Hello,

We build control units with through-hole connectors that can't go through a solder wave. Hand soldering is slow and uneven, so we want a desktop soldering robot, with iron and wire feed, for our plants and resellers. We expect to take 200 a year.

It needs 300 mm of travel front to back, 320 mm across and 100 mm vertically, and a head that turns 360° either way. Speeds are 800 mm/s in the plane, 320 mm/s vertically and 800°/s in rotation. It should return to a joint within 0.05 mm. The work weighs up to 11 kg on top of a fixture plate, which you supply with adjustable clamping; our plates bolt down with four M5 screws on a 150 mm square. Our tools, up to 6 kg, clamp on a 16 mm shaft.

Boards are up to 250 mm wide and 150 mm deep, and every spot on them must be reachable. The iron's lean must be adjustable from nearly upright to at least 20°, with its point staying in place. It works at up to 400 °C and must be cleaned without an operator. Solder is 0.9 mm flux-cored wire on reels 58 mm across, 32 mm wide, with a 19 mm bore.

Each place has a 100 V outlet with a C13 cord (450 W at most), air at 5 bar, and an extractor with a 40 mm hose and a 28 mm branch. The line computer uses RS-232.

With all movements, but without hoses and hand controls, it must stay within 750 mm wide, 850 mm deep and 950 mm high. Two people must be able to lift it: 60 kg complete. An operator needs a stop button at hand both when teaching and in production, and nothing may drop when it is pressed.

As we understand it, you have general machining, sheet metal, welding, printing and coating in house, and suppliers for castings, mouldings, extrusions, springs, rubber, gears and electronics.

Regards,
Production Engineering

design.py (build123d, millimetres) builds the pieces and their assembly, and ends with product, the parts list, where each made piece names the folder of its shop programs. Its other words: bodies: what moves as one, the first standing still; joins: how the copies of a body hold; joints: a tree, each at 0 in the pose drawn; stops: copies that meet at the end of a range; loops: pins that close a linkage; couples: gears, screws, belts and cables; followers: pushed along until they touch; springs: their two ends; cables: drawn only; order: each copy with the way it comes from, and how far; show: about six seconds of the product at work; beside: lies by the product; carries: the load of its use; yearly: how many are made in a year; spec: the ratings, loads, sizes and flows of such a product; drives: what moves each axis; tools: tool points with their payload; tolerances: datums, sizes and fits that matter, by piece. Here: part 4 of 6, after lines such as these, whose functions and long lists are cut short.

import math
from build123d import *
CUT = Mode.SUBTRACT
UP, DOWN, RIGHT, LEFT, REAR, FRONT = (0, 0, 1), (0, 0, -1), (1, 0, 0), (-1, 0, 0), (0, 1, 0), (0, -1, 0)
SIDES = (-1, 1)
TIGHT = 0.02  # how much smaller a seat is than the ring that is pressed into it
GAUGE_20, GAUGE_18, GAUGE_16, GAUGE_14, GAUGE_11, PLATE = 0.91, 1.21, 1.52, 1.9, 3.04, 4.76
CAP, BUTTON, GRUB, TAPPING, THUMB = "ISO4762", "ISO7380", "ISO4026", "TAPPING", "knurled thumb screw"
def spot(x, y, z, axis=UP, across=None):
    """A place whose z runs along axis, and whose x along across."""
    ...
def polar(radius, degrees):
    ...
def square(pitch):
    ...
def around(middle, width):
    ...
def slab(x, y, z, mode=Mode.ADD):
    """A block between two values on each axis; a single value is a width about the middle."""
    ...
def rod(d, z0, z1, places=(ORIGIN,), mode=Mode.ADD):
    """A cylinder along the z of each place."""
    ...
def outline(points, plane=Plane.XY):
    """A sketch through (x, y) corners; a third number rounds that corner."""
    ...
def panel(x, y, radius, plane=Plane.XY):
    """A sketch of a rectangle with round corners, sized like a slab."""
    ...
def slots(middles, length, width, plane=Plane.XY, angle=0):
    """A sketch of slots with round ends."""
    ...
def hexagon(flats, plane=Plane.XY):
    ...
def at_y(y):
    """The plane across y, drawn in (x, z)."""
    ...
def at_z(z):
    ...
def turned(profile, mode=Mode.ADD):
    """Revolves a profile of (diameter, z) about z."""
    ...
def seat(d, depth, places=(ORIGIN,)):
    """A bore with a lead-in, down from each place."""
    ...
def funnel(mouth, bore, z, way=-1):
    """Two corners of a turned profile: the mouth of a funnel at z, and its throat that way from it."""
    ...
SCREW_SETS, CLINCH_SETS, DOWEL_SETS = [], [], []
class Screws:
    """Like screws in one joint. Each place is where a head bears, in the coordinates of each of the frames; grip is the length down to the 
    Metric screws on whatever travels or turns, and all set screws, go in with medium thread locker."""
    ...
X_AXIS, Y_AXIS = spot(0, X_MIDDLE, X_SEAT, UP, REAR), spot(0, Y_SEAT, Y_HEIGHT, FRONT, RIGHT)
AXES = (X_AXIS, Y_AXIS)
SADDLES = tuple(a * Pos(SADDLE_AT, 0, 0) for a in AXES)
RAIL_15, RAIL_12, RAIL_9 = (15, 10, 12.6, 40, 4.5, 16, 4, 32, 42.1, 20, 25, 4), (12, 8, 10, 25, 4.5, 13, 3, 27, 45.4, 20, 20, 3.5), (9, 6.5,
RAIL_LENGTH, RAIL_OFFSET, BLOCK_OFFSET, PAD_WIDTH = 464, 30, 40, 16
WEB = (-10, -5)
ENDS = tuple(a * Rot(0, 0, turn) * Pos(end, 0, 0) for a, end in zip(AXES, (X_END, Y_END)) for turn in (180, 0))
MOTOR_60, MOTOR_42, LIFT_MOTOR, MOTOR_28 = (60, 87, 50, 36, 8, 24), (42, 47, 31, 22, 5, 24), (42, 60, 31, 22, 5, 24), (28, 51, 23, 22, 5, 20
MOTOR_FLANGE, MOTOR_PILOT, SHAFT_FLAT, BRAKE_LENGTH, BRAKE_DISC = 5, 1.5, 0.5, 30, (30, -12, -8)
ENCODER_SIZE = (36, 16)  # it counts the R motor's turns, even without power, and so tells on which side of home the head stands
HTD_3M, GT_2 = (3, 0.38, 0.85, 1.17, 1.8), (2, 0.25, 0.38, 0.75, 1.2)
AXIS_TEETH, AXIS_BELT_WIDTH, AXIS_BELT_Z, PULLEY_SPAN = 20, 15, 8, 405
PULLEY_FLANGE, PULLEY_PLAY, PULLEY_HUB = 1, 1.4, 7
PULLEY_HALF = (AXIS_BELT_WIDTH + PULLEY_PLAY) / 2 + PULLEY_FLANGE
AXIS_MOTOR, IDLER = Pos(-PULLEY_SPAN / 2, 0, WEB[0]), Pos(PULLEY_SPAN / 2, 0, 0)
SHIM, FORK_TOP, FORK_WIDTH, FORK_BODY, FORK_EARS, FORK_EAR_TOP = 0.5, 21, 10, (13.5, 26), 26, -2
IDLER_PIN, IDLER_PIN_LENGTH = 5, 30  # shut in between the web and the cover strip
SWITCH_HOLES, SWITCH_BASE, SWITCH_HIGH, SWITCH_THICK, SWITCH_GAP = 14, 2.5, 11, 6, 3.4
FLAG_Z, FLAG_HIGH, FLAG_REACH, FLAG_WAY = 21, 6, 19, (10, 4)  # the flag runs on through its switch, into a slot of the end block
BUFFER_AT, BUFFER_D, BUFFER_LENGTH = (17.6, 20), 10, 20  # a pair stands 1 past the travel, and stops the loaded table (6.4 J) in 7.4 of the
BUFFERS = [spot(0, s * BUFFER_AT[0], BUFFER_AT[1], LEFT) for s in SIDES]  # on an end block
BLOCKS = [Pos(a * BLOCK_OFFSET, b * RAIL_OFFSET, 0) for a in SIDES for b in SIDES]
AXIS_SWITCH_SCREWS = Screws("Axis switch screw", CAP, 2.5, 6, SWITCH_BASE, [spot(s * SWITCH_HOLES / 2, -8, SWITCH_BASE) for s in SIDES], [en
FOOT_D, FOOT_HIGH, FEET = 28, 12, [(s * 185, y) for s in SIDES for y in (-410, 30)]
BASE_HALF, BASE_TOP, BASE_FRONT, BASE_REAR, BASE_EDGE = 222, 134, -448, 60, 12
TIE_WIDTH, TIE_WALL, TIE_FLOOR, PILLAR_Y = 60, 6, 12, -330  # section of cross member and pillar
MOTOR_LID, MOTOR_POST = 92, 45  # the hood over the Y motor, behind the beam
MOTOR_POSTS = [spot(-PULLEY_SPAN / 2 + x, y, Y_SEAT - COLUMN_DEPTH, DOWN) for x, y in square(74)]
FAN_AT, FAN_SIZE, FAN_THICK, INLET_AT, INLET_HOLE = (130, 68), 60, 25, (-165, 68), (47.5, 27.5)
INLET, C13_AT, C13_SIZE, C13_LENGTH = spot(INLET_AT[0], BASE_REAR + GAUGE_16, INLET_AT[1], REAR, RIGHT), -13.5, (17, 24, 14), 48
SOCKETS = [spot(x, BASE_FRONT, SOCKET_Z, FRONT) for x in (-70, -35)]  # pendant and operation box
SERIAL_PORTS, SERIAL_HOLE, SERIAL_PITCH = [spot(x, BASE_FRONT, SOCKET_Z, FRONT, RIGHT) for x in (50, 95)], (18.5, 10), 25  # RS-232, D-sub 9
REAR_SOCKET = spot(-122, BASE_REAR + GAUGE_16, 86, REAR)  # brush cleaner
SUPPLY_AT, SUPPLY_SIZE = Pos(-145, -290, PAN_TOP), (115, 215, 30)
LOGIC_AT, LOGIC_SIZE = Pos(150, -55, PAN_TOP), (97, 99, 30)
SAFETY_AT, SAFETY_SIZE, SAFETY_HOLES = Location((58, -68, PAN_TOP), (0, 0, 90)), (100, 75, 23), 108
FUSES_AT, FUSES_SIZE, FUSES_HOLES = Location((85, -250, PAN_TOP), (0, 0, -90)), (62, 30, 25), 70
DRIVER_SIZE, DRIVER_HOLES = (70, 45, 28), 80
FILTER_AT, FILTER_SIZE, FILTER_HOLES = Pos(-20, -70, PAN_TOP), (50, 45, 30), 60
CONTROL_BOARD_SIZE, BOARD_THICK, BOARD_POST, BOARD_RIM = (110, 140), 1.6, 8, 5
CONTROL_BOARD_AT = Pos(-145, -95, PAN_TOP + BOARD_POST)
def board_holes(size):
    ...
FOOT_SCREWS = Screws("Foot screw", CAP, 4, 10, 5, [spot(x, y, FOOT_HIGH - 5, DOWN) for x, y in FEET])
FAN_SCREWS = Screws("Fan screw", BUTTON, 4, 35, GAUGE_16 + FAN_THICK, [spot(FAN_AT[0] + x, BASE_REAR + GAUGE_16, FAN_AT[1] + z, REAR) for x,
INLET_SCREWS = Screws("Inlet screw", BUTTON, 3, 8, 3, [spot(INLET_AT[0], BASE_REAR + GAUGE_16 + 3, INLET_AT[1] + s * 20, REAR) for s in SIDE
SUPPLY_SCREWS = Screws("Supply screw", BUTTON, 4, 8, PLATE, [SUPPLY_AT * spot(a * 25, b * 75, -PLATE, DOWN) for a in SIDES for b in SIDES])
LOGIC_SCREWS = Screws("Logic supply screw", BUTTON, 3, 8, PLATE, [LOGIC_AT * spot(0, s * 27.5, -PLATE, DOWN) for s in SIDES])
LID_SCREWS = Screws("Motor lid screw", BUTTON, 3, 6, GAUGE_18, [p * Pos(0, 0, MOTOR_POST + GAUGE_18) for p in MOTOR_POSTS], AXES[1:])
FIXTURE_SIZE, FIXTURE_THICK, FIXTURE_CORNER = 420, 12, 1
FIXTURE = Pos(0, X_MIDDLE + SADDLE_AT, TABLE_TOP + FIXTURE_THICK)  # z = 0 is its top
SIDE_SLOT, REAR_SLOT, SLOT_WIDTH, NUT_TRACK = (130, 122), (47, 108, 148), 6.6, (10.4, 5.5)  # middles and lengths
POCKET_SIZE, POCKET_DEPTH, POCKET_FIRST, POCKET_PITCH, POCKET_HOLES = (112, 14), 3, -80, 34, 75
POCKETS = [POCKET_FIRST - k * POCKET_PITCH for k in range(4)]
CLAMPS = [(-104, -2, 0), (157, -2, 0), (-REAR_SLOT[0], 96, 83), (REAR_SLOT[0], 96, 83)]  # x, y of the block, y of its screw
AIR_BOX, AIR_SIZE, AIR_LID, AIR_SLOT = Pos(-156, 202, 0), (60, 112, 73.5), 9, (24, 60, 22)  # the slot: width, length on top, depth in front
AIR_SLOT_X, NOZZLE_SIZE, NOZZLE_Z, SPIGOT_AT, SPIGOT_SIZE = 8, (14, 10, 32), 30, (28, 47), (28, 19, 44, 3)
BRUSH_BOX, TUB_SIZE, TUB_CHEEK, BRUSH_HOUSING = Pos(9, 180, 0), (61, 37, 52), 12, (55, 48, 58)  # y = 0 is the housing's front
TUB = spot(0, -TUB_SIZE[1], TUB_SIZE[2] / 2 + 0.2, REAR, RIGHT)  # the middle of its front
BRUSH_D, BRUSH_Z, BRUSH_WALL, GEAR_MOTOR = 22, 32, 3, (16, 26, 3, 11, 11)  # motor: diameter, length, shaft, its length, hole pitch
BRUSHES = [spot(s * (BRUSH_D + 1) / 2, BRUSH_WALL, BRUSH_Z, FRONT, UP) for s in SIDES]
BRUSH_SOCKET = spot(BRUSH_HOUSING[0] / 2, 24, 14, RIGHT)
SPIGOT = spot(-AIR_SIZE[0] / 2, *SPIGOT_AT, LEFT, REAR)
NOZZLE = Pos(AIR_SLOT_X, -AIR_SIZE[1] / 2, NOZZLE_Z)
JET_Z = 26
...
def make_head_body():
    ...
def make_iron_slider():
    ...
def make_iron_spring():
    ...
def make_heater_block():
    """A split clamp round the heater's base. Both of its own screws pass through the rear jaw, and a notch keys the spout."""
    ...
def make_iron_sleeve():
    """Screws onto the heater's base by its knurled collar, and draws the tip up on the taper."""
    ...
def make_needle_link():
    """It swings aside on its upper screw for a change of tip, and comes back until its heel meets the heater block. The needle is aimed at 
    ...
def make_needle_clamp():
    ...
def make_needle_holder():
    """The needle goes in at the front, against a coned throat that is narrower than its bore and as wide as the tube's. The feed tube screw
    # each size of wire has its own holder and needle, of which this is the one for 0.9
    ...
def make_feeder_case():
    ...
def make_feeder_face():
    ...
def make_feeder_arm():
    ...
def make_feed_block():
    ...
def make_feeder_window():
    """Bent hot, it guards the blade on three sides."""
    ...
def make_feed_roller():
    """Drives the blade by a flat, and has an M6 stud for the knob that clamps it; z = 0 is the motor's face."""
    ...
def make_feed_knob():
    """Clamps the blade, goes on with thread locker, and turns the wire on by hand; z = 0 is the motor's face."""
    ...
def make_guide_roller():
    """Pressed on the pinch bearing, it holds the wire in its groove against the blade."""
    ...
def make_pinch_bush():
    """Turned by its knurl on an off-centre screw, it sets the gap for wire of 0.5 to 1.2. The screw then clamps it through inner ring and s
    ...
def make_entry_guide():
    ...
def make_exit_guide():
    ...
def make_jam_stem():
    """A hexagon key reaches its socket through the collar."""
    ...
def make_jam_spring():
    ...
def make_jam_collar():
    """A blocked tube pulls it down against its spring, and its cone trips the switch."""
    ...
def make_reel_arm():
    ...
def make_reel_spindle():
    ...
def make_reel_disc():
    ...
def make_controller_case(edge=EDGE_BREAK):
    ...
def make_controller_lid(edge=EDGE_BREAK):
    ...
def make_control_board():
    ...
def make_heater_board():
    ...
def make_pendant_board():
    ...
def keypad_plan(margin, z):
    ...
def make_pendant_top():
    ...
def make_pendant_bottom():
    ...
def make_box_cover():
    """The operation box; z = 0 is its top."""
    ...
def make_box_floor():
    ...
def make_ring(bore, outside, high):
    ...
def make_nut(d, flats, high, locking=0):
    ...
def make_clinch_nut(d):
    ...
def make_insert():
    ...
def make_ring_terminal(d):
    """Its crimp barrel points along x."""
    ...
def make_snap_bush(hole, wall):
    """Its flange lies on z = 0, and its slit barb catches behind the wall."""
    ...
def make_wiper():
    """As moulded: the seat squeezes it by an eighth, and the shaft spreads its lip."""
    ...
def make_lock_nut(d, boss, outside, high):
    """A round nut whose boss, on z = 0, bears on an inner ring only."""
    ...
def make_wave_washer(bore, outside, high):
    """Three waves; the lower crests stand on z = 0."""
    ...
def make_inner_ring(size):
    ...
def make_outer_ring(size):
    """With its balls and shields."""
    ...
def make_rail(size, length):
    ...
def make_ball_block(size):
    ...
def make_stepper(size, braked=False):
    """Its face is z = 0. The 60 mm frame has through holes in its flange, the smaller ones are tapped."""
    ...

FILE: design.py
def make_rotor(size, braked=False):
    frame, length, _, _, shaft, reach = size
    with BuildPart() as rotor:
        turned([(0, 4.2 - length), (shaft, 4.2 - length), (shaft, 10 - length), (0.6 * frame, 10 - length), (0.6 * frame, -10), (shaft, -10), (shaft, reach - 0.4), (shaft - 0.8, reach), (0, reach)])
        slab((shaft / 2 - SHAFT_FLAT, shaft), shaft, (3, reach), CUT)
        if braked:
            rod(shaft, BRAKE_DISC[1] - length, 5 - length)
    return rotor.part


def make_motor_brake():
    with BuildPart() as brake:
        slab(MOTOR_42[0], MOTOR_42[0], (-6, 0))
        chamfer(brake.edges().filter_by(Axis.Z), 4)
        rod(MOTOR_42[0] - 2, -BRAKE_LENGTH, -6)
        rod(BRAKE_DISC[0] + 1, BRAKE_DISC[1] - 0.2, BRAKE_DISC[2] + 0.2, mode=CUT)
        rod(MOTOR_42[4] + 1, BRAKE_DISC[2], 0, mode=CUT)
    return brake.part


def make_pulley(teeth, belt, width, bore, hub=0, holes=()):
    """z = 0 is the middle of the belt; the hub, with an M3 set screw along x, lies below."""
    pitch, land, _, tooth, wide = belt
    tip, face = teeth * pitch / (2 * math.pi) - land, (width + PULLEY_PLAY) / 2
    rim = []
    for k in range(teeth):
        for r, s in ((tip, -0.56), (tip - tooth - 0.1, -0.36), (tip - tooth - 0.1, 0.36), (tip, 0.56)):
            rim.append(polar(r, k * 360 / teeth + math.degrees(s * wide / r)))
    with BuildPart() as pulley:
        extrude(outline(rim, at_z(-face)), 2 * face, dir=UP)
        rod(2 * tip + 4.5, face, face + PULLEY_FLANGE)
        rod(2 * tip + 4.5, -face - PULLEY_FLANGE, -face)
        if hub:
            rod(hub, -face - PULLEY_FLANGE - PULLEY_HUB, -face - PULLEY_FLANGE)
            rod(3, 0, hub, [spot(0, 0, -face - PULLEY_FLANGE - PULLEY_HUB / 2, RIGHT)], CUT)
        rod(bore, -30, 30, mode=CUT)
        for d, z0, z1, x, y in holes:
            rod(d, z0, z1, [Pos(x, y, 0)], CUT)
    return pulley.part


def make_belt(belt, width, teeth, span):
    """Round a pulley at the origin and one at x = span."""
    pitch, land, back, tooth, wide = belt
    r1, r2 = (n * pitch / (2 * math.pi) for n in teeth)
    a = math.asin((r1 - r2) / span)
    wrap1, run, wrap2 = r1 * (math.pi / 2 + a), span * math.cos(a), r2 * (math.pi / 2 - a)

    def along(s, out):
        if s < wrap1:
            return polar(r1 + out, 180 - math.degrees(s / r1))
        if s < wrap1 + run:
            return (r1 + out) * math.sin(a) + (s - wrap1) * math.cos(a), (r1 + out) * math.cos(a) - (s - wrap1) * math.sin(a)
        x, y = polar(r2 + out, math.degrees((wrap1 + run + wrap2 - s) / r2))
        return span + x, y

    count = round((wrap1 + run + wrap2) / pitch)
    step = (wrap1 + run + wrap2) / count
    flank = ((0.3 * wide, -land - tooth), (0.5 * wide, -land), (step - 0.5 * wide, -land), (step - 0.3 * wide, -land - tooth))
    upper = [along(k * step + s, out) for k in range(count) for s, out in flank]
    top1, top2 = along(wrap1, back), along(wrap1 + run, back)
    with BuildPart() as band:
        with BuildSketch(at_z(-width / 2)):
            with BuildLine():
                Line(top1, top2)
                ThreePointArc(top2, (span + r2 + back, 0), (top2[0], -top2[1]))
                Line((top2[0], -top2[1]), (top1[0], -top1[1]))
                ThreePointArc((top1[0], -top1[1]), (-r1 - back, 0), top1)
            make_face()
            add(outline([(x, -y) for x, y in upper] + upper[::-1]), mode=CUT)
        extrude(amount=width)
    return band.part


def make_optical_switch():
    with BuildPart() as switch:
        slab(SWITCH_HOLES + 6, SWITCH_THICK, (0, SWITCH_BASE))
        slab(9, SWITCH_THICK, (0, SWITCH_HIGH))
        slab(SWITCH_GAP, SWITCH_THICK, (SWITCH_BASE + 0.5, SWITCH_HIGH), CUT)
        SWITCH_SCREWS.clear()
    return switch.part

def make_axis_switch():
    """The flat kind: the flag passes through it along its screws."""
    ear = AXIS_SWITCH_SCREWS.places[0].position.Y
    with BuildPart() as switch:
        slab(SWITCH_HOLES + 6, around(ear, 6), (0, SWITCH_BASE))
        slab(9, (ear - 3, FLAG_HIGH / 2), (0, SWITCH_THICK))
        slab(SWITCH_GAP, (-FLAG_HIGH / 2 - 1, FLAG_HIGH), (0, SWITCH_THICK), CUT)
        AXIS_SWITCH_SCREWS.clear()
    return switch.part


def make_buffer():
    with BuildPart() as buffer:
        turned([(0, -4), (3, -4), (3, 0), (BUFFER_D, 0), (BUFFER_D, BUFFER_LENGTH, 1), (0, BUFFER_LENGTH)])
    return buffer.part


def make_foot():
    with BuildPart() as foot:
        turned([(9, 0), (FOOT_D - 4, 0, 1.5), (FOOT_D, FOOT_HIGH), (4.3, FOOT_HIGH), (4.3, FOOT_HIGH - FOOT_SCREWS.grip), (9, FOOT_HIGH - FOOT_SCREWS.grip)])
    return foot.part


def make_ball_screw():
    """Floating end below; above, the fixed bearings' journal, the lock nut's thread and the pulley's end with a flat."""
    low, shoulder, step, journal = BOTTOM_Z[1] + 0.5, SCREW_SHOULDER, TOP_Z[1] + 6, BEARING_626[0] + 0.006  # k5
    with BuildPart() as screw:
        turned([(0, low - 7), (5, low - 7), (journal, low - 6.5), (journal, low), (SCREW_D, low), (SCREW_D, shoulder), (8, shoulder), (8, step), (5, step), (5, SCREW_TOP - 0.4), (4.2, SCREW_TOP), (0, SCREW_TOP)])
        slab((2.5 - SHAFT_FLAT, 5), 5, (step + 1, SCREW_TOP), CUT)
    return screw.part


def make_ball_nut():
    body, length, flange, flats, thick, circle = BALL_NUT
    with BuildPart() as nut:
        rod(flange, -thick, 0)
        slab(flats, flange, (-thick, 0), Mode.INTERSECT)
        rod(body, 0, length - thick)
        rod(SCREW_D + 0.1, -thick, length, mode=CUT)
        rod(4.5, -thick, 0, [Pos(*polar(circle / 2, a), 0) for a in range(45, 360, 90)], CUT)
    return nut.part


def make_spline_shaft():
    """Two ball grooves; a journal and M12 x 1 thread at the top, and a 16 h7 end for the tool."""
    low, top = SHAFT_Z
    with BuildPart() as shaft:
        turned([(0, low), (SHAFT_D - 1, low), (SHAFT_D, low + 0.5), (SHAFT_D, SHAFT_SHOULDER), (12, SHAFT_SHOULDER), (12, top - 0.5), (11, top), (0, top)])
        rod(3, low, SHAFT_SHOULDER, [Pos(0, s * (SHAFT_D / 2 + 0.2), 0) for s in SIDES], CUT)
    return shaft.part


def make_spline_nut():
    body, length, flange, thick, circle = SPLINE_NUT
    with BuildPart() as nut:
        turned([(SHAFT_D + 0.1, thick - length), (body - 1, thick - length), (body, thick - length + 0.5), (body, 0), (flange, 0), (flange, thick), (SHAFT_D + 0.1, thick)])
        rod(2.9, thick - length + 4, thick - 4, [Pos(0, s * (SHAFT_D / 2 + 0.2), 0) for s in SIDES])  # the rows of balls
        rod(4.5, 0, thick, [Pos(*polar(circle / 2, a), 0) for a in range(45, 360, 90)], CUT)
    return nut.part


def make_chain_link(end=False):
    """The hole is at the origin and the pin at x = LINK_PITCH; it bends toward +z. An end link swings both ways and has screw holes and a tie plate."""
    p, h, side = LINK_PITCH, LINK_HIGH / 2, -LINK_WIDTH / 2
    notch = h * math.tan(math.radians(LINK_BEND / 2)) + 0.8
    heel = notch + 1.5 if end else 0.3
    eye, pin = (spot(x, side, 0, REAR) for x in (0, p))
    with BuildPart() as link:
        extrude(outline([(heel, -h), (p - 0.3, -h), (p - 0.2, 0), (p - notch, h), (notch, h), (0.2, 0)], at_y(side)), 3, dir=REAR)
        rod(14, 1.4, 3, [eye])
        rod(7.1, 1.2, 3, [eye], CUT)
        rod(14.6, 1.2, 3, [pin], CUT)
        rod(p - 0.8, 3.2, 5, [pin])
        rod(7, 1.4, 5, [pin])
        slab((p / 2 + 1, p - 8), (side + 3, side + 5), 14)
        slab((max(heel, 2), p - 2), (side + 3, 0), (-h, 3 - h))
        slab((8, p - 8), (side + 3, 0), (h, h - 3))
        mirror(about=Plane.XZ)
        if end:
            CHAIN_SCREWS.clear()
            rod(8, 5, LINK_HIGH, CHAIN_SCREWS.places, CUT)
            with Locations((RELIEF_AT, 0)):
                slab(RELIEF_WIDTH, (side + 5, -side - 5), RELIEF_Z)
                with Locations(*((0, s * RELIEF_SLOT_Y) for s in SIDES)):
                    slab(RELIEF_SLOT, RELIEF_SLOT, RELIEF_Z, CUT)
    return link.part


def make_fume_hose():
    """Hangs open behind the head, and turns to the rear under the beam."""
    # it ends where the extractor's own hose is pushed on
    (x, y), (low, top) = HOSE_AT, HOSE_Z
    rise, turn = top - HOSE_BEND - low, HOSE_BEND * math.pi / 2

    def ring(s, d):
        angle = math.degrees(min(max(s - rise, 0), turn) / HOSE_BEND)
        (c, k), on = polar(1, angle), max(s - rise - turn, 0)
        return Wire.make_circle(d / 2, Plane((x, y + HOSE_BEND * (1 - c) + on, low + min(s, rise) + HOSE_BEND * k), RIGHT, (0, k, c)))

    ribs = int((rise + turn + HOSE_END - y - HOSE_BEND) / HOSE_PITCH)
    with BuildPart() as hose:
        add(Solid.make_loft([ring((k + f) * HOSE_PITCH, d) for k in range(ribs) for f, d in ((0, HOSE_D), (0.35, HOSE_D), (0.68, HOSE_ROOT))], ruled=True))
        add(Solid.make_loft([ring(k * HOSE_PITCH, HOSE_ROOT - 2) for k in range(-1, ribs + 1)], ruled=True), mode=CUT)
    return hose.part


def make_hose_clip():
    middle, under = spot(HOSE_AT[0], CLIP_Y, HOSE_Z[1], REAR), BACK_Z[0] - GAUGE_14
    with BuildPart() as clip:
        rod(HOSE_D + 2.4, -CLIP_WIDTH / 2, CLIP_WIDTH / 2, [middle])
        slab((HOSE_AT[0], HOSE_AT[0] + 35), (CLIP_Y - CLIP_WIDTH / 2, CLIP_Y + CLIP_WIDTH / 2), (under - CLIP_SCREW.grip, under))
        rod(HOSE_D, -CLIP_WIDTH, CLIP_WIDTH, [middle], CUT)
        CLIP_SCREW.clear()
    return clip.part


def make_tie_mount():
    with BuildPart() as mount:
        slab(20, 20, (0, 1.5))
        slab(10, 10, (0, 4.5))
        slab(5, 10, (1.5, 3.2), CUT)
    return mount.part


def make_air_slide():
    """The cylinder's body; the table runs in its side."""
    with BuildPart() as body:
        slab(AIR_SLIDE_X, 2 * BODY_Y[0], AIR_SLIDE_Z)
        slab((AIR_SLIDE_X[0], AIR_SLIDE_X[0] + 11), (-BODY_Y[0], 1 - BODY_Y[0]), AIR_SLIDE_Z, CUT)
        way = (AIR_TABLE_Z[0] + 4, AIR_TABLE_Z[1] - 4 + IRON_LIFT)
        slab((AIR_SLIDE_X[1] - 6.1, AIR_SLIDE_X[1] - 2.9), 14.1, way, CUT)
        slab((AIR_SLIDE_X[1] - 3, AIR_SLIDE_X[1]), 8.1, way, CUT)
        AIR_SLIDE_SCREWS.clear(2)
        rod(4.4, -2, 0, [spot(AIR_PORTS[0][0], 1 - BODY_Y[0], z, FRONT) for z in (82, 100)], CUT)  # its own sunk screws
        rod(5, -5, 0, AIR_ELBOWS, CUT)
    return body.part


def make_air_table():
    way = (AIR_TABLE_Z[0] + 4, AIR_TABLE_Z[1] - 4)
    with BuildPart() as table:
        slab(AIR_TABLE_X, 18, AIR_TABLE_Z)
        slab((AIR_SLIDE_X[1] - 6, AIR_SLIDE_X[1] - 3), 14, way)
        slab((AIR_SLIDE_X[1] - 3, AIR_TABLE_X[0]), 8, way)
        LIFT_PIN.tap(6)
    return table.part


def make_elbow():
    """M5 into the port at z = 0; the 4 mm tube goes in along x."""
    mouth = [spot(0, 0, 9, RIGHT)]
    with BuildPart() as elbow:
        rod(5, -3.5, 0)
        extrude(hexagon(8), 4)
        rod(8, 4, 13)
        rod(7.6, 0, 15, mouth)
        rod(9, 16, 17.5, mouth)
        rod(6, 15, 16, mouth)
        rod(4.1, 5, 17.5, mouth, CUT)
        rod(2, 0, 5, mouth, CUT)
        rod(2.4, -3.5, 10, mode=CUT)
    return elbow.part


def make_fitting(d, length, bore, thread=10, deep=6):
    """A plug, union or gland: its threaded stub points to -z."""
    with BuildPart() as fitting:
        turned([(bore, -deep), (thread, -deep), (thread, 0), (d, 0), (d, 0.45 * length), (d - 1.5, 0.48 * length), (d - 1.5, 0.55 * length), (d, 0.58 * length), (d, 0.8 * length),
                (0.75 * d, length), (bore, length)])
    return fitting.part


def make_tube_fitting():
    """A funnel leads the wire into the tube, which stops under it."""
    with BuildPart() as fitting:
        add(make_fitting(11.5, 17, 3.1, deep=4))
        turned([(4, -4), *funnel(3.1, TUBE_BORE, -4, 1), (TUBE_BORE, -1), (4, -1)])
    return fitting.part


def make_heater():
    """The winding lies in the taper, and the thermocouples in its nose."""
    (low, top), (thread, _) = HEATER_TAPER, HEATER_THREAD
    with BuildPart() as heater:
        turned([(0, low - 0.5), (HEATER_NOSE - 1, low - 0.5), (HEATER_NOSE, low), (HEATER_D, top), (HEATER_D, thread), (HEATER_BASE - 1.2, thread), (HEATER_BASE, thread + 0.6),
                (HEATER_BASE, HEATER_BLOCK_Z[1]), (0, HEATER_BLOCK_Z[1])])
        rod(SPOUT_D, 0, SPOUT_LENGTH, [SPOUT])
    return heater.part


def make_iron_tip():
    """Its taper centres it on the heater and takes the heat, at 2 W a degree; the sleeve bears on its shoulder."""
    low, top = HEATER_TAPER
    seat_at = lambda z: (HEATER_NOSE + (HEATER_D - HEATER_NOSE) * (z - low) / (top - low), z)
    with BuildPart() as tip:
        turned([(0, 0), (1.6, 0), (TIP_NOSE, SLEEVE_Z[0] - 1), (TIP_NOSE, TIP_SHOULDER), (TIP_SHANK, TIP_SHOULDER), (TIP_SHANK, TIP_LENGTH), (TIP_SHANK - 1, TIP_LENGTH),
                seat_at(TIP_LENGTH - 1.2), seat_at(low - 1), (0, low - 1.5)])
    return tip.part


def make_feed_blade():
    """Its teeth are bevelled on both sides."""
    low, top = BLADE_Z
    points = [polar((BLADE_D if k % 2 else ROLLER_D) / 2, k * 180 / BLADE_TEETH) for k in range(2 * BLADE_TEETH)]
    with BuildPart() as blade:
        turned([(BLADE_BORE, low), (ROLLER_D + 0.1, low), (BLADE_D + 0.2, (low + top) / 2), (ROLLER_D + 0.1, top), (BLADE_BORE, top)])
        slab(BLADE_BORE - 3, (-BLADE_BORE / 2, -BLADE_FLAT - TIGHT), BLADE_Z)
        extrude(outline(points, at_z(low - 1)), BLADE_THICK + 2, dir=UP, mode=Mode.INTERSECT)
    return blade.part


def make_reel():
    width = REEL_Y[1] - REEL_Y[0]
    with BuildPart() as reel:
        turned([(REEL_BORE, 0), (REEL_D, 0), (REEL_D, REEL_FLANGE), (REEL_CORE, REEL_FLANGE), (REEL_CORE, width - REEL_FLANGE), (REEL_D, width - REEL_FLANGE), (REEL_D, width), (REEL_BORE, width)])
    return reel.part


def make_wire_sensor():
    with BuildPart() as sensor:
        extrude(panel(SENSOR_X, SENSOR_Z, 2, at_y(FEED_BACK)), SENSOR_DEPTH, dir=FRONT)
        seat(3, SENSOR_Z[1] - SENSOR_Z[0], [WIRE_LINE * Pos(0, 0, SENSOR_Z[1])])
        SENSOR_SCREWS.clear(2)
    return sensor.part


def make_sensor_plug():
    with BuildPart() as plug:
        slab(9, 11, (0, 6))
        rod(5.8, -CASE_FACE - 3, 0)
        extrude(outline([(2.7, -CASE_FACE - 3), (3.4, -CASE_FACE - 0.05), (-3.4, -CASE_FACE - 0.05), (-2.7, -CASE_FACE - 3)], at_y(-1)), 2, dir=REAR)
    return plug.part


def make_serial_socket():
    """D-sub 9; z = 0 is the back of the panel."""
    with BuildPart() as socket:
        extrude(panel(30.8, 12.5, 1), -4)
        slab(19, 10.5, (-8, 0))
        extrude(outline([(-8.9, 4.2, 2), (8.9, 4.2, 2), (7.5, -4.2, 2), (-7.5, -4.2, 2)]), 6, dir=UP)
        rod(3, -4, 0, [Pos(s * SERIAL_PITCH / 2, 0, 0) for s in SIDES], CUT)
    return socket.part


def make_feeder_socket():
    """z = 0 is the roof that its contact block reaches through."""
    with BuildPart() as socket:
        extrude(panel(PLUG_PITCH + 7, PLUG_Y[1] - PLUG_Y[0], 2), PLUG_FLANGE)
        extrude(panel(PLUG_HOLE[0] - 0.6, PLUG_HOLE[1] - 0.6, 2, at_z(-CASE_ROOF - 2)), CASE_ROOF + 2 + PLUG_SHROUD)
        PLUG_SCREWS.clear(frame=FEEDER * PLUG_MIDDLE)
    return socket.part


def make_feeder_plug():
    (left, right), low = PLUG_X, CASE_Z[1] + 5
    with BuildPart() as plug:
        extrude(outline([(left, low), (right, low), (right, PLUG_TOP, 2), (left + 4, PLUG_TOP, 2), (left + 4, PLUG_TOP - 16), (left, PLUG_TOP - 20)], at_y(PLUG_Y[0])), PLUG_Y[1] - PLUG_Y[0], dir=REAR)
        extrude(panel(PLUG_HOLE[0] - 0.6 - 2 * TIGHT, PLUG_HOLE[1] - 0.6 - 2 * TIGHT, 2, Plane(PLUG_MIDDLE)), PLUG_SHROUD, mode=CUT)
        rod(4, -1, 0, [spot(x, PLUG_Y[0], low + 17, FRONT) for x in (left + 4.5, right - 4.5)], CUT)
    return plug.part


def make_microswitch():
    length, high, thick, pitch = MICROSWITCH
    with BuildPart() as switch:
        slab(length, (-1.5, high - 1.5), (0, thick))
        for x in (-5.08, 0, 5.08):
            slab(around(x, 0.5), (-5, -1.5), around(thick / 2, 1.2))
        rod(2, 0, thick, [Pos(s * pitch / 2, 0, 0) for s in SIDES], CUT)
        rod(1.3, *around(thick / 2, 3.4), [Pos(*LEVER_HINGE, 0)], CUT)
    return switch.part


def make_switch_lever():
    """Its hinge is the z axis."""
    reach, rise, wide = 10.8, 3.4, 3.2
    with BuildPart() as lever:
        rod(1.2, -wide / 2, wide / 2)
        slab((0, reach), 0.3, wide)
        for s in SIDES:
            slab(around(reach, 2), (-0.15, rise + 0.7), (s * wide / 2, s * (wide / 2 - 0.3)))
        rod(4.8, 0.3 - wide / 2, wide / 2 - 0.3, [Pos(reach, rise, 0)])
    return lever.part


def make_toggle():
    """z = 0 is the back of the panel."""
    with BuildPart() as toggle:
        slab(13, 8, (-10, 0))
        rod(6, 0, 8)
        rod(2.8, 0, 9, [Location((0, 0, 7), (9, 0, 0))])
    return toggle.part


def make_snap_in(hole, rim, depth, proud):
    """A switch or display whose barbs catch behind the panel."""
    with BuildPart() as unit:
        slab(hole[0] + 2 * rim, hole[1] + 2 * rim, (0, 2))
        slab(hole[0] - 0.4, hole[1] - 0.4, (-depth, 0))
        slab(hole[0] - 3, hole[1] - 3, (0, 2 + proud))
        x = hole[0] / 2
        extrude(outline([(x - 0.2, -6), (x + 0.4, -GAUGE_16 - 0.05), (-x - 0.4, -GAUGE_16 - 0.05), (0.2 - x, -6)], at_y(-2)), 4, dir=REAR)
    return unit.part


def make_module(size, holes, foot):
    """A cased unit that stands on a flange with two screw holes along x."""
    with BuildPart() as module:
        slab(holes - 8, size[1], (0, size[2]))
        slab(holes + 9, size[1], (0, foot))
        rod(3.4, 0, foot, [Pos(s * holes / 2, 0, 0) for s in SIDES], CUT)
        slab(holes - 14, (size[1] / 2 - 9, size[1] / 2), (size[2] - 8, size[2]), CUT)  # terminal row
    return module.part


def make_supply(size, screws, place):
    width, length, high = size
    with BuildPart() as supply:
        slab(width, length, (0, high))
        slab(width - 16, (length / 2 - 16, length / 2), (16, high), CUT)  # terminal row
        screws.tap(4, place)
    return supply.part


def make_heater_relay():
    length, width, high = RELAY_SIZE
    with BuildPart() as relay:
        slab(length, width, (0, high))
        for s in SIDES:
            slab((s * (RELAY_HOLES / 2 - 5), s * length), 10, (RELAY_SCREWS.grip, high), CUT)
            for t in SIDES:
                slab((s * (length / 2 - 14), s * length), (t * 7, t * (width / 2 - 2)), (high - 8, high), CUT)  # terminals: the load at -x
        RELAY_SCREWS.clear(frame=CONTROLLER * RELAY_AT)
    return relay.part


def make_valve_manifold():
    (length, width, base), (wide, high) = VALVE_BASE, VALVE_SIZE
    with BuildPart() as manifold:
        slab(length, width, (0, base))
        for s in SIDES:
            slab((-length / 2, 12), (s * (width / 2 - wide), s * width / 2), (base, base + high))
            slab((12, length / 2), (s * (width / 2 - wide + 1), s * (width / 2 - 1)), (base, base + high - 2))  # coil
        for port, d in VALVE_PORTS.values():
            rod(d + 3.5, 0, 2, [port])
            rod(d + 0.1, -10, 2, [port], CUT)
        VALVE_SCREWS.clear(frame=CONTROLLER * VALVES_AT)
    return manifold.part


def make_fan():
    with BuildPart() as fan:
        extrude(panel(FAN_SIZE, FAN_SIZE, 4), FAN_THICK)
        rod(FAN_SIZE - 3, 0, FAN_THICK, mode=CUT)
        rod(26, 1, FAN_THICK - 1)
        with Locations(*[Rot(0, 0, k * 360 / 7) * Location((20, 0, FAN_THICK / 2), (50, 0, 0)) for k in range(7)]):
            Box(15.5, 13, 1)
        slab(FAN_SIZE - 2, 3, (0, 1.5))
        rod(4.3, 0, FAN_THICK, [Pos(x, y, 0) for x, y in square(50)], CUT)
    return fan.part


def make_inlet():
    with BuildPart() as inlet:
        extrude(panel(51.5, 31, 2), INLET_SCREWS.grip)
        extrude(slots([(0, 0)], 50, 10, angle=90), INLET_SCREWS.grip)
        slab(INLET_HOLE[0] - 1, INLET_HOLE[1] - 1, (-24, 0))
        slab(around(C13_AT, C13_SIZE[0]), C13_SIZE[1], (-C13_SIZE[2], INLET_SCREWS.grip), CUT)
        slab((-3, 5), 24, (3, 4))  # fuse drawer
        slab((8, 20), 19, (3, 6))  # switch
        rod(3.4, 0, 3, [Pos(0, s * 20, 0) for s in SIDES], CUT)
    return inlet.part


def make_mains_plug():
    """IEC 60320 C13; z = 0 is the panel."""
    width, high, deep = C13_SIZE
    with BuildPart() as plug:
        slab(width, high, (-deep, INLET_SCREWS.grip))
        extrude(panel(width + 2, high + 2, 4, at_z(INLET_SCREWS.grip)), 28, taper=3)
        turned([(0, 28), (13, 28), (10, C13_LENGTH), (0, C13_LENGTH)])
    return plug.part


def make_standoff(length):
    with BuildPart() as standoff:
        extrude(hexagon(5.5), length)
        rod(3, -POST_STUD, 0)
        rod(3, length - 6, length, mode=CUT)
    return standoff.part


def make_gear_motor():
    d, length, shaft, _, pitch = GEAR_MOTOR
    with BuildPart() as motor:
        rod(d, -length, 0)
        rod(5, 0, 1.5)
        rod(shaft + 0.1, -8, 1.5, mode=CUT)
        rod(6.2, -8.1, -5.9, mode=CUT)
        rod(2, -5, 0, [Pos(s * pitch / 2, 0, 0) for s in SIDES], CUT)
    return motor.part


def make_gear_motor_shaft():
    with BuildPart() as shaft:
        rod(GEAR_MOTOR[2], -6, GEAR_MOTOR[3] + 3)
        rod(6, -8, -6)
        slab((1, 2), 3, (4, GEAR_MOTOR[3] + 3), CUT)
    return shaft.part


def make_brush():
    bore = GEAR_MOTOR[2] - 2 * TIGHT
    with BuildPart() as brush:
        turned([(bore, 7), (8, 7), (8, 10), (BRUSH_D, 10, 1.5), (BRUSH_D, 32, 1.5), (0, 32), (0, 14), (bore, 14)])
        slab((1, 2), 2.6, (7, 14))
    return brush.part


def make_push_button(head, high):
    """For a 16 mm panel hole at z = 0, with its contacts below."""
    with BuildPart() as button:
        turned([(0, -26), (BUTTON_HOLE - 1, -26), (BUTTON_HOLE - 1, -12), (BUTTON_HOLE, -12), (BUTTON_HOLE, 0), (18.5, 0), (18.5, high - 12 if head > 18 else high - 4),
                (head, high - 12 if head > 18 else high - 4), (head, high - 1, head / 8), (0, high)])
    return button.part


def make_cable_bush():
    """Its groove lies between the pendant's shells."""
    with BuildPart() as bush:
        turned([(7.4, -6), (18, -6), (18, -3), (14, -3), (14, 0), (18, 0), (17, 12), (11, 30), (7.4, 30)])
    return bush.part


def make_screen():
    with BuildPart() as screen:
        slab(116, 80, (0, SCREEN_SCREWS.grip))
        slab(SCREEN_SIZE[0] + 4, SCREEN_SIZE[1] + 4, (0, PENDANT_HIGH - PENDANT_WALL - SCREEN_Z))
        rod(3.2, 0, 2, [Pos(p.position.X - SCREEN_AT[0], p.position.Y - SCREEN_AT[1], 0) for p in SCREEN_SCREWS.places], CUT)
    return screen.part


def make_keypad():
    with BuildPart() as keypad:
        extrude(keypad_plan(0, PENDANT_HIGH - 0.5), 0.5, dir=UP)
        with BuildSketch(at_z(PENDANT_HIGH)):
            with Locations(*[(KEY_FIRST[0] + i * KEY_PITCH[0] - k * 0.55, KEY_FIRST[1] - k * KEY_PITCH[1] - 9 * (k > 0)) for i in range(5) for k in range(9)]):
                RectangleRounded(12, 9.5, 3.5)
            with Locations(ROUND_KEY):
                Circle(4)
        extrude(amount=0.8)
        rod(BUTTON_HOLE + 0.2, -1, 0, [PENDANT_STOP], CUT)
    return keypad.part


# ---------------------------------------------------------------- places of the pieces

AIR_ELBOWS = [spot(x, 1 - BODY_Y[0], z, FRONT, across) for (x, z), across in zip(AIR_PORTS, ((-1, 0, -0.8), LEFT))]
ELBOWS = [*(HEAD * p for p in AIR_ELBOWS), FIXTURE * AIR_BOX * NOZZLE * spot(0, -NOZZLE_SIZE[1], JET_Z, FRONT, (-1, 0, -0.6))]
AXIS_PULLEYS = [a * Pos(-PULLEY_SPAN / 2, 0, AXIS_BELT_Z) for a in AXES]
IDLERS = [a * IDLER * Pos(0, 0, AXIS_BELT_Z) for a in AXES]
Z_PULLEYS = [CARRIAGE * Pos(x, SCREW_Y, Z_BELT_Z) for x in (Z_SPAN, 0)]
R_PULLEY = CARRIAGE * Pos(0, 0, R_BELT_Z) * Rot(0, 0, R_ANGLE)
R_ROTOR = CARRIAGE * R_MOTOR * Rot(0, 0, -R_ANGLE)
R_PINION = R_ROTOR * Pos(0, 0, R_MOTOR_Z - R_BELT_Z)
ROLLER = ROLLER_SCREW.frames[0]
IDLER_BEARINGS = [p * Pos(0, 0, z) for p in IDLERS for z in (-PULLEY_HALF, PULLEY_HALF - BEARING_685[2])]
SCREW_BEARINGS = [CARRIAGE * SCREW_AXIS * Pos(0, 0, z) for z in (SCREW_SHOULDER, SCREW_NUT_Z - BEARING_608[2])]
FLOATING_BEARING = CARRIAGE * SCREW_AXIS * Pos(0, 0, BOTTOM_Z[1] - BEARING_626[2])
SHAFT_BEARINGS = [CARRIAGE * Pos(0, 0, z) for z in (SHAFT_SHOULDER, SHAFT_NUT_Z - BEARING_6001[2])]
SPINDLE_BEARINGS = [CARRIAGE * Pos(0, 0, z) for z in R_BEARINGS]
PINCH_BEARING = FEEDER * PINCH * Pos(0, 0, PINCH_STAND)
JAM_LEVER = FEEDER * JAM_SWITCH * Pos(*LEVER_HINGE, MICROSWITCH[2] / 2) * Rot(0, 0, LEVER_LIFT)
HEATER_SOCKETS, BRUSH_SOCKETS = [HEAD * HEAD_SOCKET, FEEDER * HEAD_LEAD], [FIXTURE * BRUSH_BOX * BRUSH_SOCKET, REAR_SOCKET]
UNIONS = [CONTROLLER * p for p in AIR_UNIONS]
PLUG_NUTS = [p * Pos(0, 0, -wall) * Rot(180, 0, 0)
             for p, wall in zip([BRUSH_SOCKETS[0], *SOCKETS, REAR_SOCKET, *UNIONS, HEATER_SOCKETS[0]], (BRUSH_WALL, GAUGE_18, GAUGE_18, GAUGE_16, GAUGE_16, GAUGE_16, SOCKET_WALL))]
TOGGLES = [FEEDER * FEED_TOGGLE, CONTROLLER * HEAT_TOGGLE]
STOPS = [PENDANT * PENDANT_STOP, BOX * BOX_STOP]
BUTTON_NUTS = [p * Pos(0, 0, -wall) * Rot(180, 0, 0) for p, wall in zip(STOPS + [BOX * BOX_START, BOX * BOX_GLAND], (PENDANT_WALL, GAUGE_16, GAUGE_16, GAUGE_16))]
BOARD_POSTS = [f * Pos(x, y, -BOARD_POST) for f, size in ((CONTROL_BOARD_AT, CONTROL_BOARD_SIZE), (CONTROLLER * HEATER_BOARD_AT, HEATER_BOARD_SIZE)) for x, y in board_holes(size)]
AXIS_HUB_Z, SMALL_HUB_Z = -PULLEY_HALF - PULLEY_HUB / 2, -SMALL_PULLEY_HALF - PULLEY_HUB / 2
AXIS_PULLEY_SCREWS = Screws("Axis pulley screw", GRUB, 3, 4, 0, [spot(MOTOR_60[4] / 2 - SHAFT_FLAT + 4, 0, AXIS_HUB_Z, RIGHT)], AXIS_PULLEYS)

SMALL_PULLEY_SCREWS = Screws("Small pulley screw", GRUB, 3, 4, 0, [spot(MOTOR_42[4] / 2 - SHAFT_FLAT + 4, 0, SMALL_HUB_Z, RIGHT)], [*Z_PULLEYS, R_PINION])


def copies(piece, places):
    return [place * piece for place in places]


def clinch_nuts(d):
    return copies(make_clinch_nut(d), [p for nuts in CLINCH_SETS if nuts.d == d for p in nuts.places])


def bushes(name):
    hole, wall, places = BUSHES[name]
    return copies(make_snap_bush(hole, wall), places.values())


if __name__ == "__main__":
    idler_seats = [(BEARING_685[1] - TIGHT / 2, s * PULLEY_HALF, s * (PULLEY_HALF - BEARING_685[2]), 0, 0) for s in SIDES]
    r_pulley_holes = [(4.5, -9, 9, *polar(SPLINE_NUT[4] / 2, a)) for a in range(0, 360, 90)]
    assembly = Compound(children=[
        make_base_pan(),  # Base pan-1
        *copies(make_foot(), [Pos(x, y, 0) for x, y in FEET]),  # Foot
        make_cross_member(),  # Cross member-1
        Pos(0, PILLAR_Y, 0) * make_bed_pillar(),  # Bed pillar-1
        make_left_cover(),  # Left cover-1
        make_right_cover(),  # Right cover-1
        make_front_panel(),  # Front panel-1
        make_rear_panel(),  # Rear panel-1
        spot(FAN_AT[0], BASE_REAR, FAN_AT[1], FRONT, RIGHT) * make_fan(),  # Fan-1
        *copies(make_nut(4, 7, 3.2, 1.8), FAN_SCREWS.behind()),  # Fan nut
        *copies(make_serial_socket(), [p * Pos(0, 0, -GAUGE_18) for p in SERIAL_PORTS]),  # Serial socket
        INLET * make_inlet(),  # Mains inlet-1
        INLET * Pos(C13_AT, 0, 0) * make_mains_plug(),  # Mains plug-1
        FILTER_AT * make_module(FILTER_SIZE, FILTER_HOLES, 2),  # Mains filter-1
        *copies(make_ring_terminal(EARTH_SCREWS.d), [*EARTH_POINTS, BOX_EARTH]),  # Earth terminal
        SUPPLY_AT * make_supply(SUPPLY_SIZE, SUPPLY_SCREWS, SUPPLY_AT),  # Power supply-1
        LOGIC_AT * make_supply(LOGIC_SIZE, LOGIC_SCREWS, LOGIC_AT),  # Logic supply-1
        SAFETY_AT * make_module(SAFETY_SIZE, SAFETY_HOLES, 2),  # Safety relay-1
        FUSES_AT * make_module(FUSES_SIZE, FUSES_HOLES, 2),  # Fuse block-1
        *copies(make_module(DRIVER_SIZE, DRIVER_HOLES, 2), DRIVERS),  # Motor driver
        *copies(make_standoff(BOARD_POST), BOARD_POSTS),  # Board post
        CONTROL_BOARD_AT * make_control_board(),  # Control board-1
        X_AXIS * make_x_bed(),  # X bed-1
        make_left_column(),  # Left column-1
        make_right_column(),  # Right column-1
        Y_AXIS * make_beam(),  # Beam-1
        make_left_beam_cap(),  # Left beam cap-1
        make_right_beam_cap(),  # Right beam cap-1
        *copies(make_standoff(MOTOR_POST), [Y_AXIS * p for p in MOTOR_POSTS]),  # Motor post
        Y_AXIS * Pos(-PULLEY_SPAN / 2, 0, LID_SCREWS.places[0].position.Z) * make_motor_lid(),  # Motor lid-1
        *copies(make_rail(RAIL_15, RAIL_LENGTH), [a * Pos(0, s * RAIL_OFFSET, 0) for a in AXES for s in SIDES]),  # Axis rail
        *copies(make_ball_block(RAIL_15), [s * b for s in SADDLES for b in BLOCKS]),  # Axis block
        *copies(make_stepper(MOTOR_60), [a * AXIS_MOTOR for a in AXES]),  # Axis motor
        *copies(make_rotor(MOTOR_60), [a * AXIS_MOTOR for a in AXES]),  # Axis rotor
        *copies(make_pulley(AXIS_TEETH, HTD_3M, AXIS_BELT_WIDTH, MOTOR_60[4], 16), AXIS_PULLEYS),  # Axis pulley
        *copies(make_pulley(AXIS_TEETH, HTD_3M, AXIS_BELT_WIDTH, 9, holes=idler_seats), IDLERS),  # Idler pulley
        *copies(make_inner_ring(BEARING_685), IDLER_BEARINGS),  # Idler inner ring
        *copies(make_outer_ring(BEARING_685), IDLER_BEARINGS),  # Idler outer ring
        *copies(make_ring(5.1, 6.9, SHIM), [p * Pos(0, 0, z) for p in IDLERS for z in (-PULLEY_HALF - SHIM, PULLEY_HALF)]),  # Idler shim
        *copies(make_ring(5.1, 6.9, 2 * (PULLEY_HALF - BEARING_685[2])), [p * Pos(0, 0, BEARING_685[2]) for p in IDLER_BEARINGS[::2]]),  # Idler spacer
        *copies(make_ring(0, IDLER_PIN, IDLER_PIN_LENGTH), [a * IDLER * Pos(0, 0, WEB[1]) for a in AXES]),  # Idler pin
        *copies(make_idler_fork(), [a * IDLER for a in AXES]),  # Idler fork
        *copies(make_belt(HTD_3M, AXIS_BELT_WIDTH, (AXIS_TEETH, AXIS_TEETH), PULLEY_SPAN), AXIS_PULLEYS),  # Axis belt
        *copies(make_belt_jaw(), SADDLES),  # Belt jaw
        *copies(make_belt_grip(), SADDLES),  # Belt grip
        *copies(make_home_flag(), SADDLES),  # Home flag
        *copies(make_optical_switch(), SWITCH_SCREWS.frames),  # Home switch
        *copies(make_axis_switch(), AXIS_SWITCH_SCREWS.frames),  # Axis switch
        *copies(make_x_end_block(), ENDS[:2]),  # X end block
        *copies(make_y_end_block(), ENDS[2:]),  # Y end block
        *copies(make_buffer(), [end * b for end in ENDS for b in BUFFERS]),  # Buffer
        X_AXIS * make_x_strip(),  # X strip-1
        Y_AXIS * make_y_strip(),  # Y strip-1
        SADDLES[0] * make_x_saddle(),  # X saddle-1
        SADDLES[1] * make_y_saddle(),  # Y saddle-1
        SADDLES[0] * make_table(),  # Table-1
        FIXTURE * make_fixture(),  # Fixture-1
        FIXTURE * Pos(0, POCKETS[0], -POCKET_DEPTH) * make_stop_bar(),  # Stop bar-1
        *copies(make_clamp_block(), [FIXTURE * Pos(x, y, 0) for x, y, _ in CLAMPS]),  # Clamp block
        *copies(make_nut(6, 10, 5.2), [FIXTURE * Pos(x, y, NUT_TRACK[1] - FIXTURE_THICK - 5.2) * Rot(0, 0, 30 * (y != 0)) for x, _, y in CLAMPS]),  # Clamp nut
        FIXTURE * AIR_BOX * make_air_box(),  # Air box-1
        FIXTURE * AIR_BOX * Pos(0, 0, AIR_SIZE[2] + GAUGE_16 + 1) * make_air_box_lid(),  # Air box lid-1
        FIXTURE * AIR_BOX * NOZZLE * make_air_nozzle(),  # Air nozzle-1
        FIXTURE * AIR_BOX * SPIGOT * make_suction_spigot(),  # Suction spigot-1
        FIXTURE * BRUSH_BOX * make_brush_housing(),  # Brush housing-1
        FIXTURE * BRUSH_BOX * make_brush_shield(),  # Brush shield-1
        FIXTURE * BRUSH_BOX * TUB * make_brush_tub(),  # Brush tub-1
        *copies(make_insert(), [p * Rot(180, 0, 0) for p in TUB_SCREWS.behind()]),  # Tub insert
        *copies(make_gear_motor(), [FIXTURE * BRUSH_BOX * b for b in BRUSHES]),  # Brush motor
        *copies(make_gear_motor_shaft(), [FIXTURE * BRUSH_BOX * b for b in BRUSHES]),  # Brush shaft
        *copies(make_brush(), [FIXTURE * BRUSH_BOX * b for b in BRUSHES]),  # Brush
        CARRIAGE * make_back_plate(),  # Back plate-1
        CARRIAGE * make_bottom_plate(),  # Bottom plate-1
        CARRIAGE * make_top_plate(),  # Top plate-1
        CARRIAGE * make_z_motor_plate(),  # Z motor plate-1
        CARRIAGE * Z_RAIL * make_rail(RAIL_12, Z_RAIL_LENGTH),  # Z rail-1
        CARRIAGE * Z_BLOCK * make_ball_block(RAIL_12),  # Z block-1
        CARRIAGE * make_z_slider(),  # Z slider-1
        CARRIAGE * make_z_flag(),  # Z flag-1
        *copies(make_ring(0, *Z_BUFFER), [CARRIAGE * Pos(0, 95, TOP_Z[0] - Z_BUFFER[1]), CARRIAGE * Pos(0, sum(R_POST[1]) / 2, R_POST[2])]),  # Z buffer
        CARRIAGE * SCREW_AXIS * make_ball_screw(),  # Ball screw-1
        CARRIAGE * SCREW_AXIS * Pos(0, 0, SLIDER_Z[0]) * make_ball_nut(),  # Ball nut-1
        *copies(make_inner_ring(BEARING_608), SCREW_BEARINGS),  # Screw inner ring
        *copies(make_outer_ring(BEARING_608), SCREW_BEARINGS),  # Screw outer ring
        SCREW_BEARINGS[0] * Pos(0, 0, BEARING_608[2]) * make_ring(8, 12, PAIR_SHIM),  # Screw shim-1
        CARRIAGE * SCREW_AXIS * Pos(0, 0, SCREW_NUT_Z) * make_wave_washer(*WAVE_608),  # Screw wave washer-1
        FLOATING_BEARING * make_inner_ring(BEARING_626),  # Floating inner ring-1
        FLOATING_BEARING * make_outer_ring(BEARING_626),  # Floating outer ring-1
        CARRIAGE * SCREW_AXIS * Pos(0, 0, SCREW_NUT_Z) * make_lock_nut(8, 12, 15, 5.5),  # Screw lock nut-1
        CARRIAGE * Z_MOTOR * make_stepper(LIFT_MOTOR, braked=True),  # Z motor-1
        CARRIAGE * Z_MOTOR * make_rotor(LIFT_MOTOR, braked=True),  # Z rotor-1
        CARRIAGE * Z_MOTOR * Pos(0, 0, -LIFT_MOTOR[1]) * make_motor_brake(),  # Z brake-1
        CARRIAGE * Z_MOTOR * Pos(0, 0, BRAKE_DISC[1] - LIFT_MOTOR[1]) * make_ring(MOTOR_42[4], BRAKE_DISC[0], BRAKE_DISC[2] - BRAKE_DISC[1]),  # Z brake disc-1
        *copies(make_pulley(Z_TEETH, GT_2, SMALL_BELT_WIDTH, MOTOR_42[4], 13), Z_PULLEYS),  # Z pulley
        Z_PULLEYS[1] * make_belt(GT_2, SMALL_BELT_WIDTH, (Z_TEETH, Z_TEETH), Z_SPAN),  # Z belt-1
        CARRIAGE * make_spline_shaft(),  # Spline shaft-1
        CARRIAGE * Pos(0, 0, SPLINE_FLANGE_Z) * make_spline_nut(),  # Spline nut-1
        *copies(make_inner_ring(BEARING_6001), SHAFT_BEARINGS),  # Shaft inner ring
        *copies(make_outer_ring(BEARING_6001), SHAFT_BEARINGS),  # Shaft outer ring
        SHAFT_BEARINGS[0] * Pos(0, 0, BEARING_6001[2]) * make_ring(12, 17, PAIR_SHIM),  # Shaft shim-1
        CARRIAGE * Pos(0, 0, SHAFT_NUT_Z) * make_wave_washer(*WAVE_6001),  # Shaft wave washer-1
        CARRIAGE * Pos(0, 0, CUP_TOP) * make_bearing_cup(),  # Bearing cup-1
        CARRIAGE * make_bearing_cap(),  # Bearing cap-1
        CARRIAGE * Pos(0, 0, SHAFT_NUT_Z) * make_lock_nut(12, 17, 21, 7),  # Shaft lock nut-1
        CARRIAGE * Pos(0, 0, BOTTOM_Z[0]) * make_wiper(),  # Shaft wiper-1
        CARRIAGE * Pos(0, 0, BOTTOM_Z[1]) * make_r_housing(),  # R housing-1
        CARRIAGE * Pos(0, 0, SPINDLE_Z[0]) * make_r_spindle(),  # R spindle-1
        *copies(make_inner_ring(BEARING_6808), SPINDLE_BEARINGS),  # Spindle inner ring
        *copies(make_outer_ring(BEARING_6808), SPINDLE_BEARINGS),  # Spindle outer ring
        SPINDLE_BEARINGS[0] * Pos(0, 0, BEARING_6808[2]) * make_spindle_spacer(),  # Spindle spacer-1
        CARRIAGE * spot(0, 0, R_BEARINGS[0], DOWN) * make_lock_nut(BEARING_6808[0], SPINDLE_SHOULDER, 50, 9),  # Spindle lock nut-1
        CARRIAGE * spot(0, R_FLAG_R[0], R_FLAG_Z, REAR) * make_ring(1.2, 2, R_FLAG_R[1] - R_FLAG_R[0]),  # R flag-1
        R_PULLEY * make_pulley(R_TEETH[0], GT_2, SMALL_BELT_WIDTH, SPLINE_NUT[0], holes=r_pulley_holes),  # R pulley-1
        R_PINION * make_pulley(R_TEETH[1], GT_2, SMALL_BELT_WIDTH, MOTOR_42[4], 13),  # R pinion-1
        R_PULLEY * make_belt(GT_2, SMALL_BELT_WIDTH, R_TEETH, R_SPAN),  # R belt-1
        CARRIAGE * R_MOTOR * make_stepper(MOTOR_42),  # R motor-1
        R_ROTOR * make_rotor(MOTOR_42),  # R rotor-1
        CARRIAGE * R_MOTOR * spot(0, 0, -MOTOR_42[1], DOWN) * make_ring(0, *ENCODER_SIZE),  # R encoder-1
        CARRIAGE * make_r_motor_bracket(),  # R motor bracket-1
        CARRIAGE * make_r_switch_post(),  # R switch post-1
        CARRIAGE * make_z_cover(),  # Z cover-1
        CARRIAGE * make_z_cover_side(),  # Z cover side-1
        CARRIAGE * spot(TIE_MOUNT_AT[0], HOUSING_FRONT, TIE_MOUNT_AT[1], FRONT, RIGHT) * make_tie_mount(),  # Tie mount-1
        CARRIAGE * make_chain_arm(),  # Chain arm-1
        *copies(make_chain_link(end=True), [LINKS[0], LINKS[-1]]),  # Chain end
        *copies(make_chain_link(), LINKS[1:-1]),  # Chain link
        CARRIAGE * make_hose_arm(),  # Hose arm-1
        CARRIAGE * make_hose_clip(),  # Hose clip-1
        CARRIAGE * make_fume_hose(),  # Fume hose-1
        CARRIAGE * make_cable_plate(),  # Cable plate-1
        *copies(make_cable_wing(), WINGS),  # Cable wing
        CARRIAGE * make_shaft_adapter(),  # Shaft adapter-1
        TIP * make_angle_bracket(),  # Angle bracket-1
        HEAD * make_head_body(),  # Head body-1
        HEAD * IRON_RAIL * make_rail(RAIL_9, IRON_RAIL_LENGTH),  # Iron rail-1
        HEAD * IRON_BLOCK * make_ball_block(RAIL_9),  # Iron block-1
        HEAD * make_iron_slider(),  # Iron slider-1
        HEAD * Pos(IRON_RAIL_X, sum(IRON_Y) / 2, IRON_SPRING_Z[0]) * make_iron_spring(),  # Iron spring-1
        HEAD * make_air_slide(),  # Air slide-1
        HEAD * make_air_table(),  # Air table-1
        *copies(make_elbow(), ELBOWS),  # Air elbow
        HEAD * make_heater_block(),  # Heater block-1
        HEAD * make_heater(),  # Heater-1
        HEAD * make_iron_tip(),  # Iron tip-1
        HEAD * make_iron_sleeve(),  # Iron sleeve-1
        HEAD * make_needle_link(),  # Needle link-1
        HEAD * NEEDLE * Pos(0, 0, NEEDLE_CLAMP_AT) * make_needle_clamp(),  # Needle clamp-1
        HEAD * NEEDLE * make_needle_holder(),  # Needle holder-1
        HEAD * NEEDLE * Pos(0, 0, NEEDLE_Z[0]) * make_ring(1.25, 1.6, NEEDLE_Z[1] - NEEDLE_Z[0]),  # Needle-1
        *copies(make_fitting(13, 28, 7.4), HEATER_SOCKETS),  # Round plug
        *copies(make_fitting(11.5, 28, 5.2), BRUSH_SOCKETS),  # Brush plug
        SOCKETS[0] * make_fitting(14, 32, 7.2),  # Pendant plug-1
        SOCKETS[1] * make_fitting(13, 30, 6.2),  # Box plug-1
        UNIONS[0] * make_fitting(14, 14, 6.1),  # Supply union-1
        UNIONS[1] * make_fitting(14, 14, 4.1),  # Jet union-1
        *copies(make_nut(10, 13, 2.5), PLUG_NUTS),  # Plug nut
        FEEDER * make_feeder_arm(),  # Feeder arm-1
        FEEDER * make_feeder_case(),  # Feeder case-1
        FEEDER * make_feeder_face(),  # Feeder face-1
        FEEDER * make_feed_block(),  # Feed block-1
        FEEDER * make_feeder_window(),  # Feeder window-1
        FEEDER * FEED_MOTOR * make_stepper(MOTOR_28),  # Feed motor-1
        ROLLER * make_rotor(MOTOR_28),  # Feed rotor-1
        ROLLER * make_feed_roller(),  # Feed roller-1
        ROLLER * make_feed_blade(),  # Feed blade-1
        ROLLER * make_feed_knob(),  # Feed knob-1
        FEEDER * PINCH * make_pinch_bush(),  # Pinch bush-1
        FEEDER * PINCH * make_ring(7.1, 9, PINCH_STAND),  # Pinch spacer-1
        PINCH_BEARING * make_inner_ring(BEARING_687),  # Pinch inner ring-1
        PINCH_BEARING * make_outer_ring(BEARING_687),  # Pinch outer ring-1
        PINCH_BEARING * make_guide_roller(),  # Guide roller-1

        FEEDER * WIRE_LINE * make_entry_guide(),  # Entry guide-1
        FEEDER * WIRE_LINE * make_exit_guide(),  # Exit guide-1
        FEEDER * WIRE_LINE * make_jam_stem(),  # Jam stem-1
        FEEDER * WIRE_LINE * make_jam_collar(),  # Jam collar-1
        FEEDER * WIRE_LINE * Pos(0, 0, STEM_Z[1]) * make_jam_spring(),  # Jam spring-1
        FEEDER * WIRE_LINE * spot(0, 0, COLLAR_Z[0], DOWN) * make_tube_fitting(),  # Tube fitting-1
        FEEDER * JAM_SWITCH * make_microswitch(),  # Jam switch-1
        JAM_LEVER * make_switch_lever(),  # Jam lever-1
        FEEDER * make_wire_sensor(),  # Wire sensor-1
        FEEDER * SENSOR_PLUG * make_sensor_plug(),  # Sensor plug-1
        FEEDER * PLUG_MIDDLE * make_feeder_socket(),  # Feeder socket-1
        FEEDER * make_feeder_plug(),  # Feeder plug-1
        FEEDER * FEEDER_GLAND * make_fitting(12, 13, 6.1),  # Feeder gland-1
        FEEDER * make_reel_arm(),  # Reel arm-1
        FEEDER * REEL * make_reel_spindle(),  # Reel spindle-1
        FEEDER * REEL * Pos(0, 0, REEL_SEAT[0]) * make_reel(),  # Solder reel-1
        FEEDER * REEL * Pos(0, 0, REEL_SEAT[0] + REEL_FLANGE) * make_ring(REEL_CORE, REEL_WOUND, REEL_SEAT[1] - REEL_SEAT[0] - 2 * REEL_FLANGE),  # Solder wire-1
        FEEDER * REEL * Pos(0, 0, REEL_SEAT[1] + 0.1) * make_reel_disc(),  # Reel disc-1
        *copies(make_toggle(), [p * Pos(0, 0, -wall) for p, wall in zip(TOGGLES, (CASE_FACE, GAUGE_16))]),  # Toggle switch
        *copies(make_nut(6, 8, 1.6), TOGGLES),  # Toggle nut
        CONTROLLER * make_controller_case(),  # Controller case-1
        CONTROLLER * make_controller_lid(),  # Controller lid-1
        *copies(make_ring(4.3, 10, CONTROLLER_GAP), [CONTROLLER * p * Pos(0, 0, -CONTROLLER_SCREWS.grip) for p in CONTROLLER_SCREWS.places]),  # Controller spacer
        *copies(make_standoff(CONTROLLER_SIZE[2] - GAUGE_16), [CONTROLLER * Pos(x, y, GAUGE_16) for x, y in CONTROLLER_POSTS]),  # Lid post
        CONTROLLER * HEATER_BOARD_AT * make_heater_board(),  # Heater board-1
        CONTROLLER * RELAY_AT * make_heater_relay(),  # Heater relay-1
        CONTROLLER * LIMIT_AT * make_module(LIMIT_SIZE, LIMIT_HOLES, 2),  # Limit relay-1
        CONTROLLER * VALVES_AT * make_valve_manifold(),  # Valve manifold-1
        *copies(make_snap_in(METER_HOLE, 1, 15, 0.5), [CONTROLLER * m for m in METERS]),  # Panel setter
        CONTROLLER * ROCKER * make_snap_in(ROCKER_HOLE, 1, 16, 2.5),  # Power switch-1
        PENDANT * make_pendant_top(),  # Pendant top-1
        PENDANT * make_pendant_bottom(),  # Pendant bottom-1
        PENDANT * PENDANT_BOARD_AT * make_pendant_board(),  # Pendant board-1
        PENDANT * Pos(*SCREEN_AT, SCREEN_Z) * make_screen(),  # Screen-1
        PENDANT * make_keypad(),  # Keypad-1
        PENDANT * PENDANT_GLAND * make_cable_bush(),  # Cable bush-1
        BOX * Pos(0, 0, BOX_SIZE[2]) * make_box_cover(),  # Box cover-1
        BOX * make_box_floor(),  # Box floor-1
        BOX * BOX_GLAND * make_fitting(22, 26, 6.2, BUTTON_HOLE, 8),  # Box gland-1
        *copies(make_ring(BUTTON_HOLE + 0.2, *LEGEND), STOPS),  # Stop legend
        *copies(make_push_button(29, 21), [p * Pos(0, 0, LEGEND[1]) for p in STOPS]),  # Stop button
        BOX * BOX_START * make_push_button(14, 10),  # Start button-1
        *copies(make_nut(BUTTON_HOLE, 19, 4), BUTTON_NUTS),  # Button nut
        *bushes("Web bush"),  # Web bush
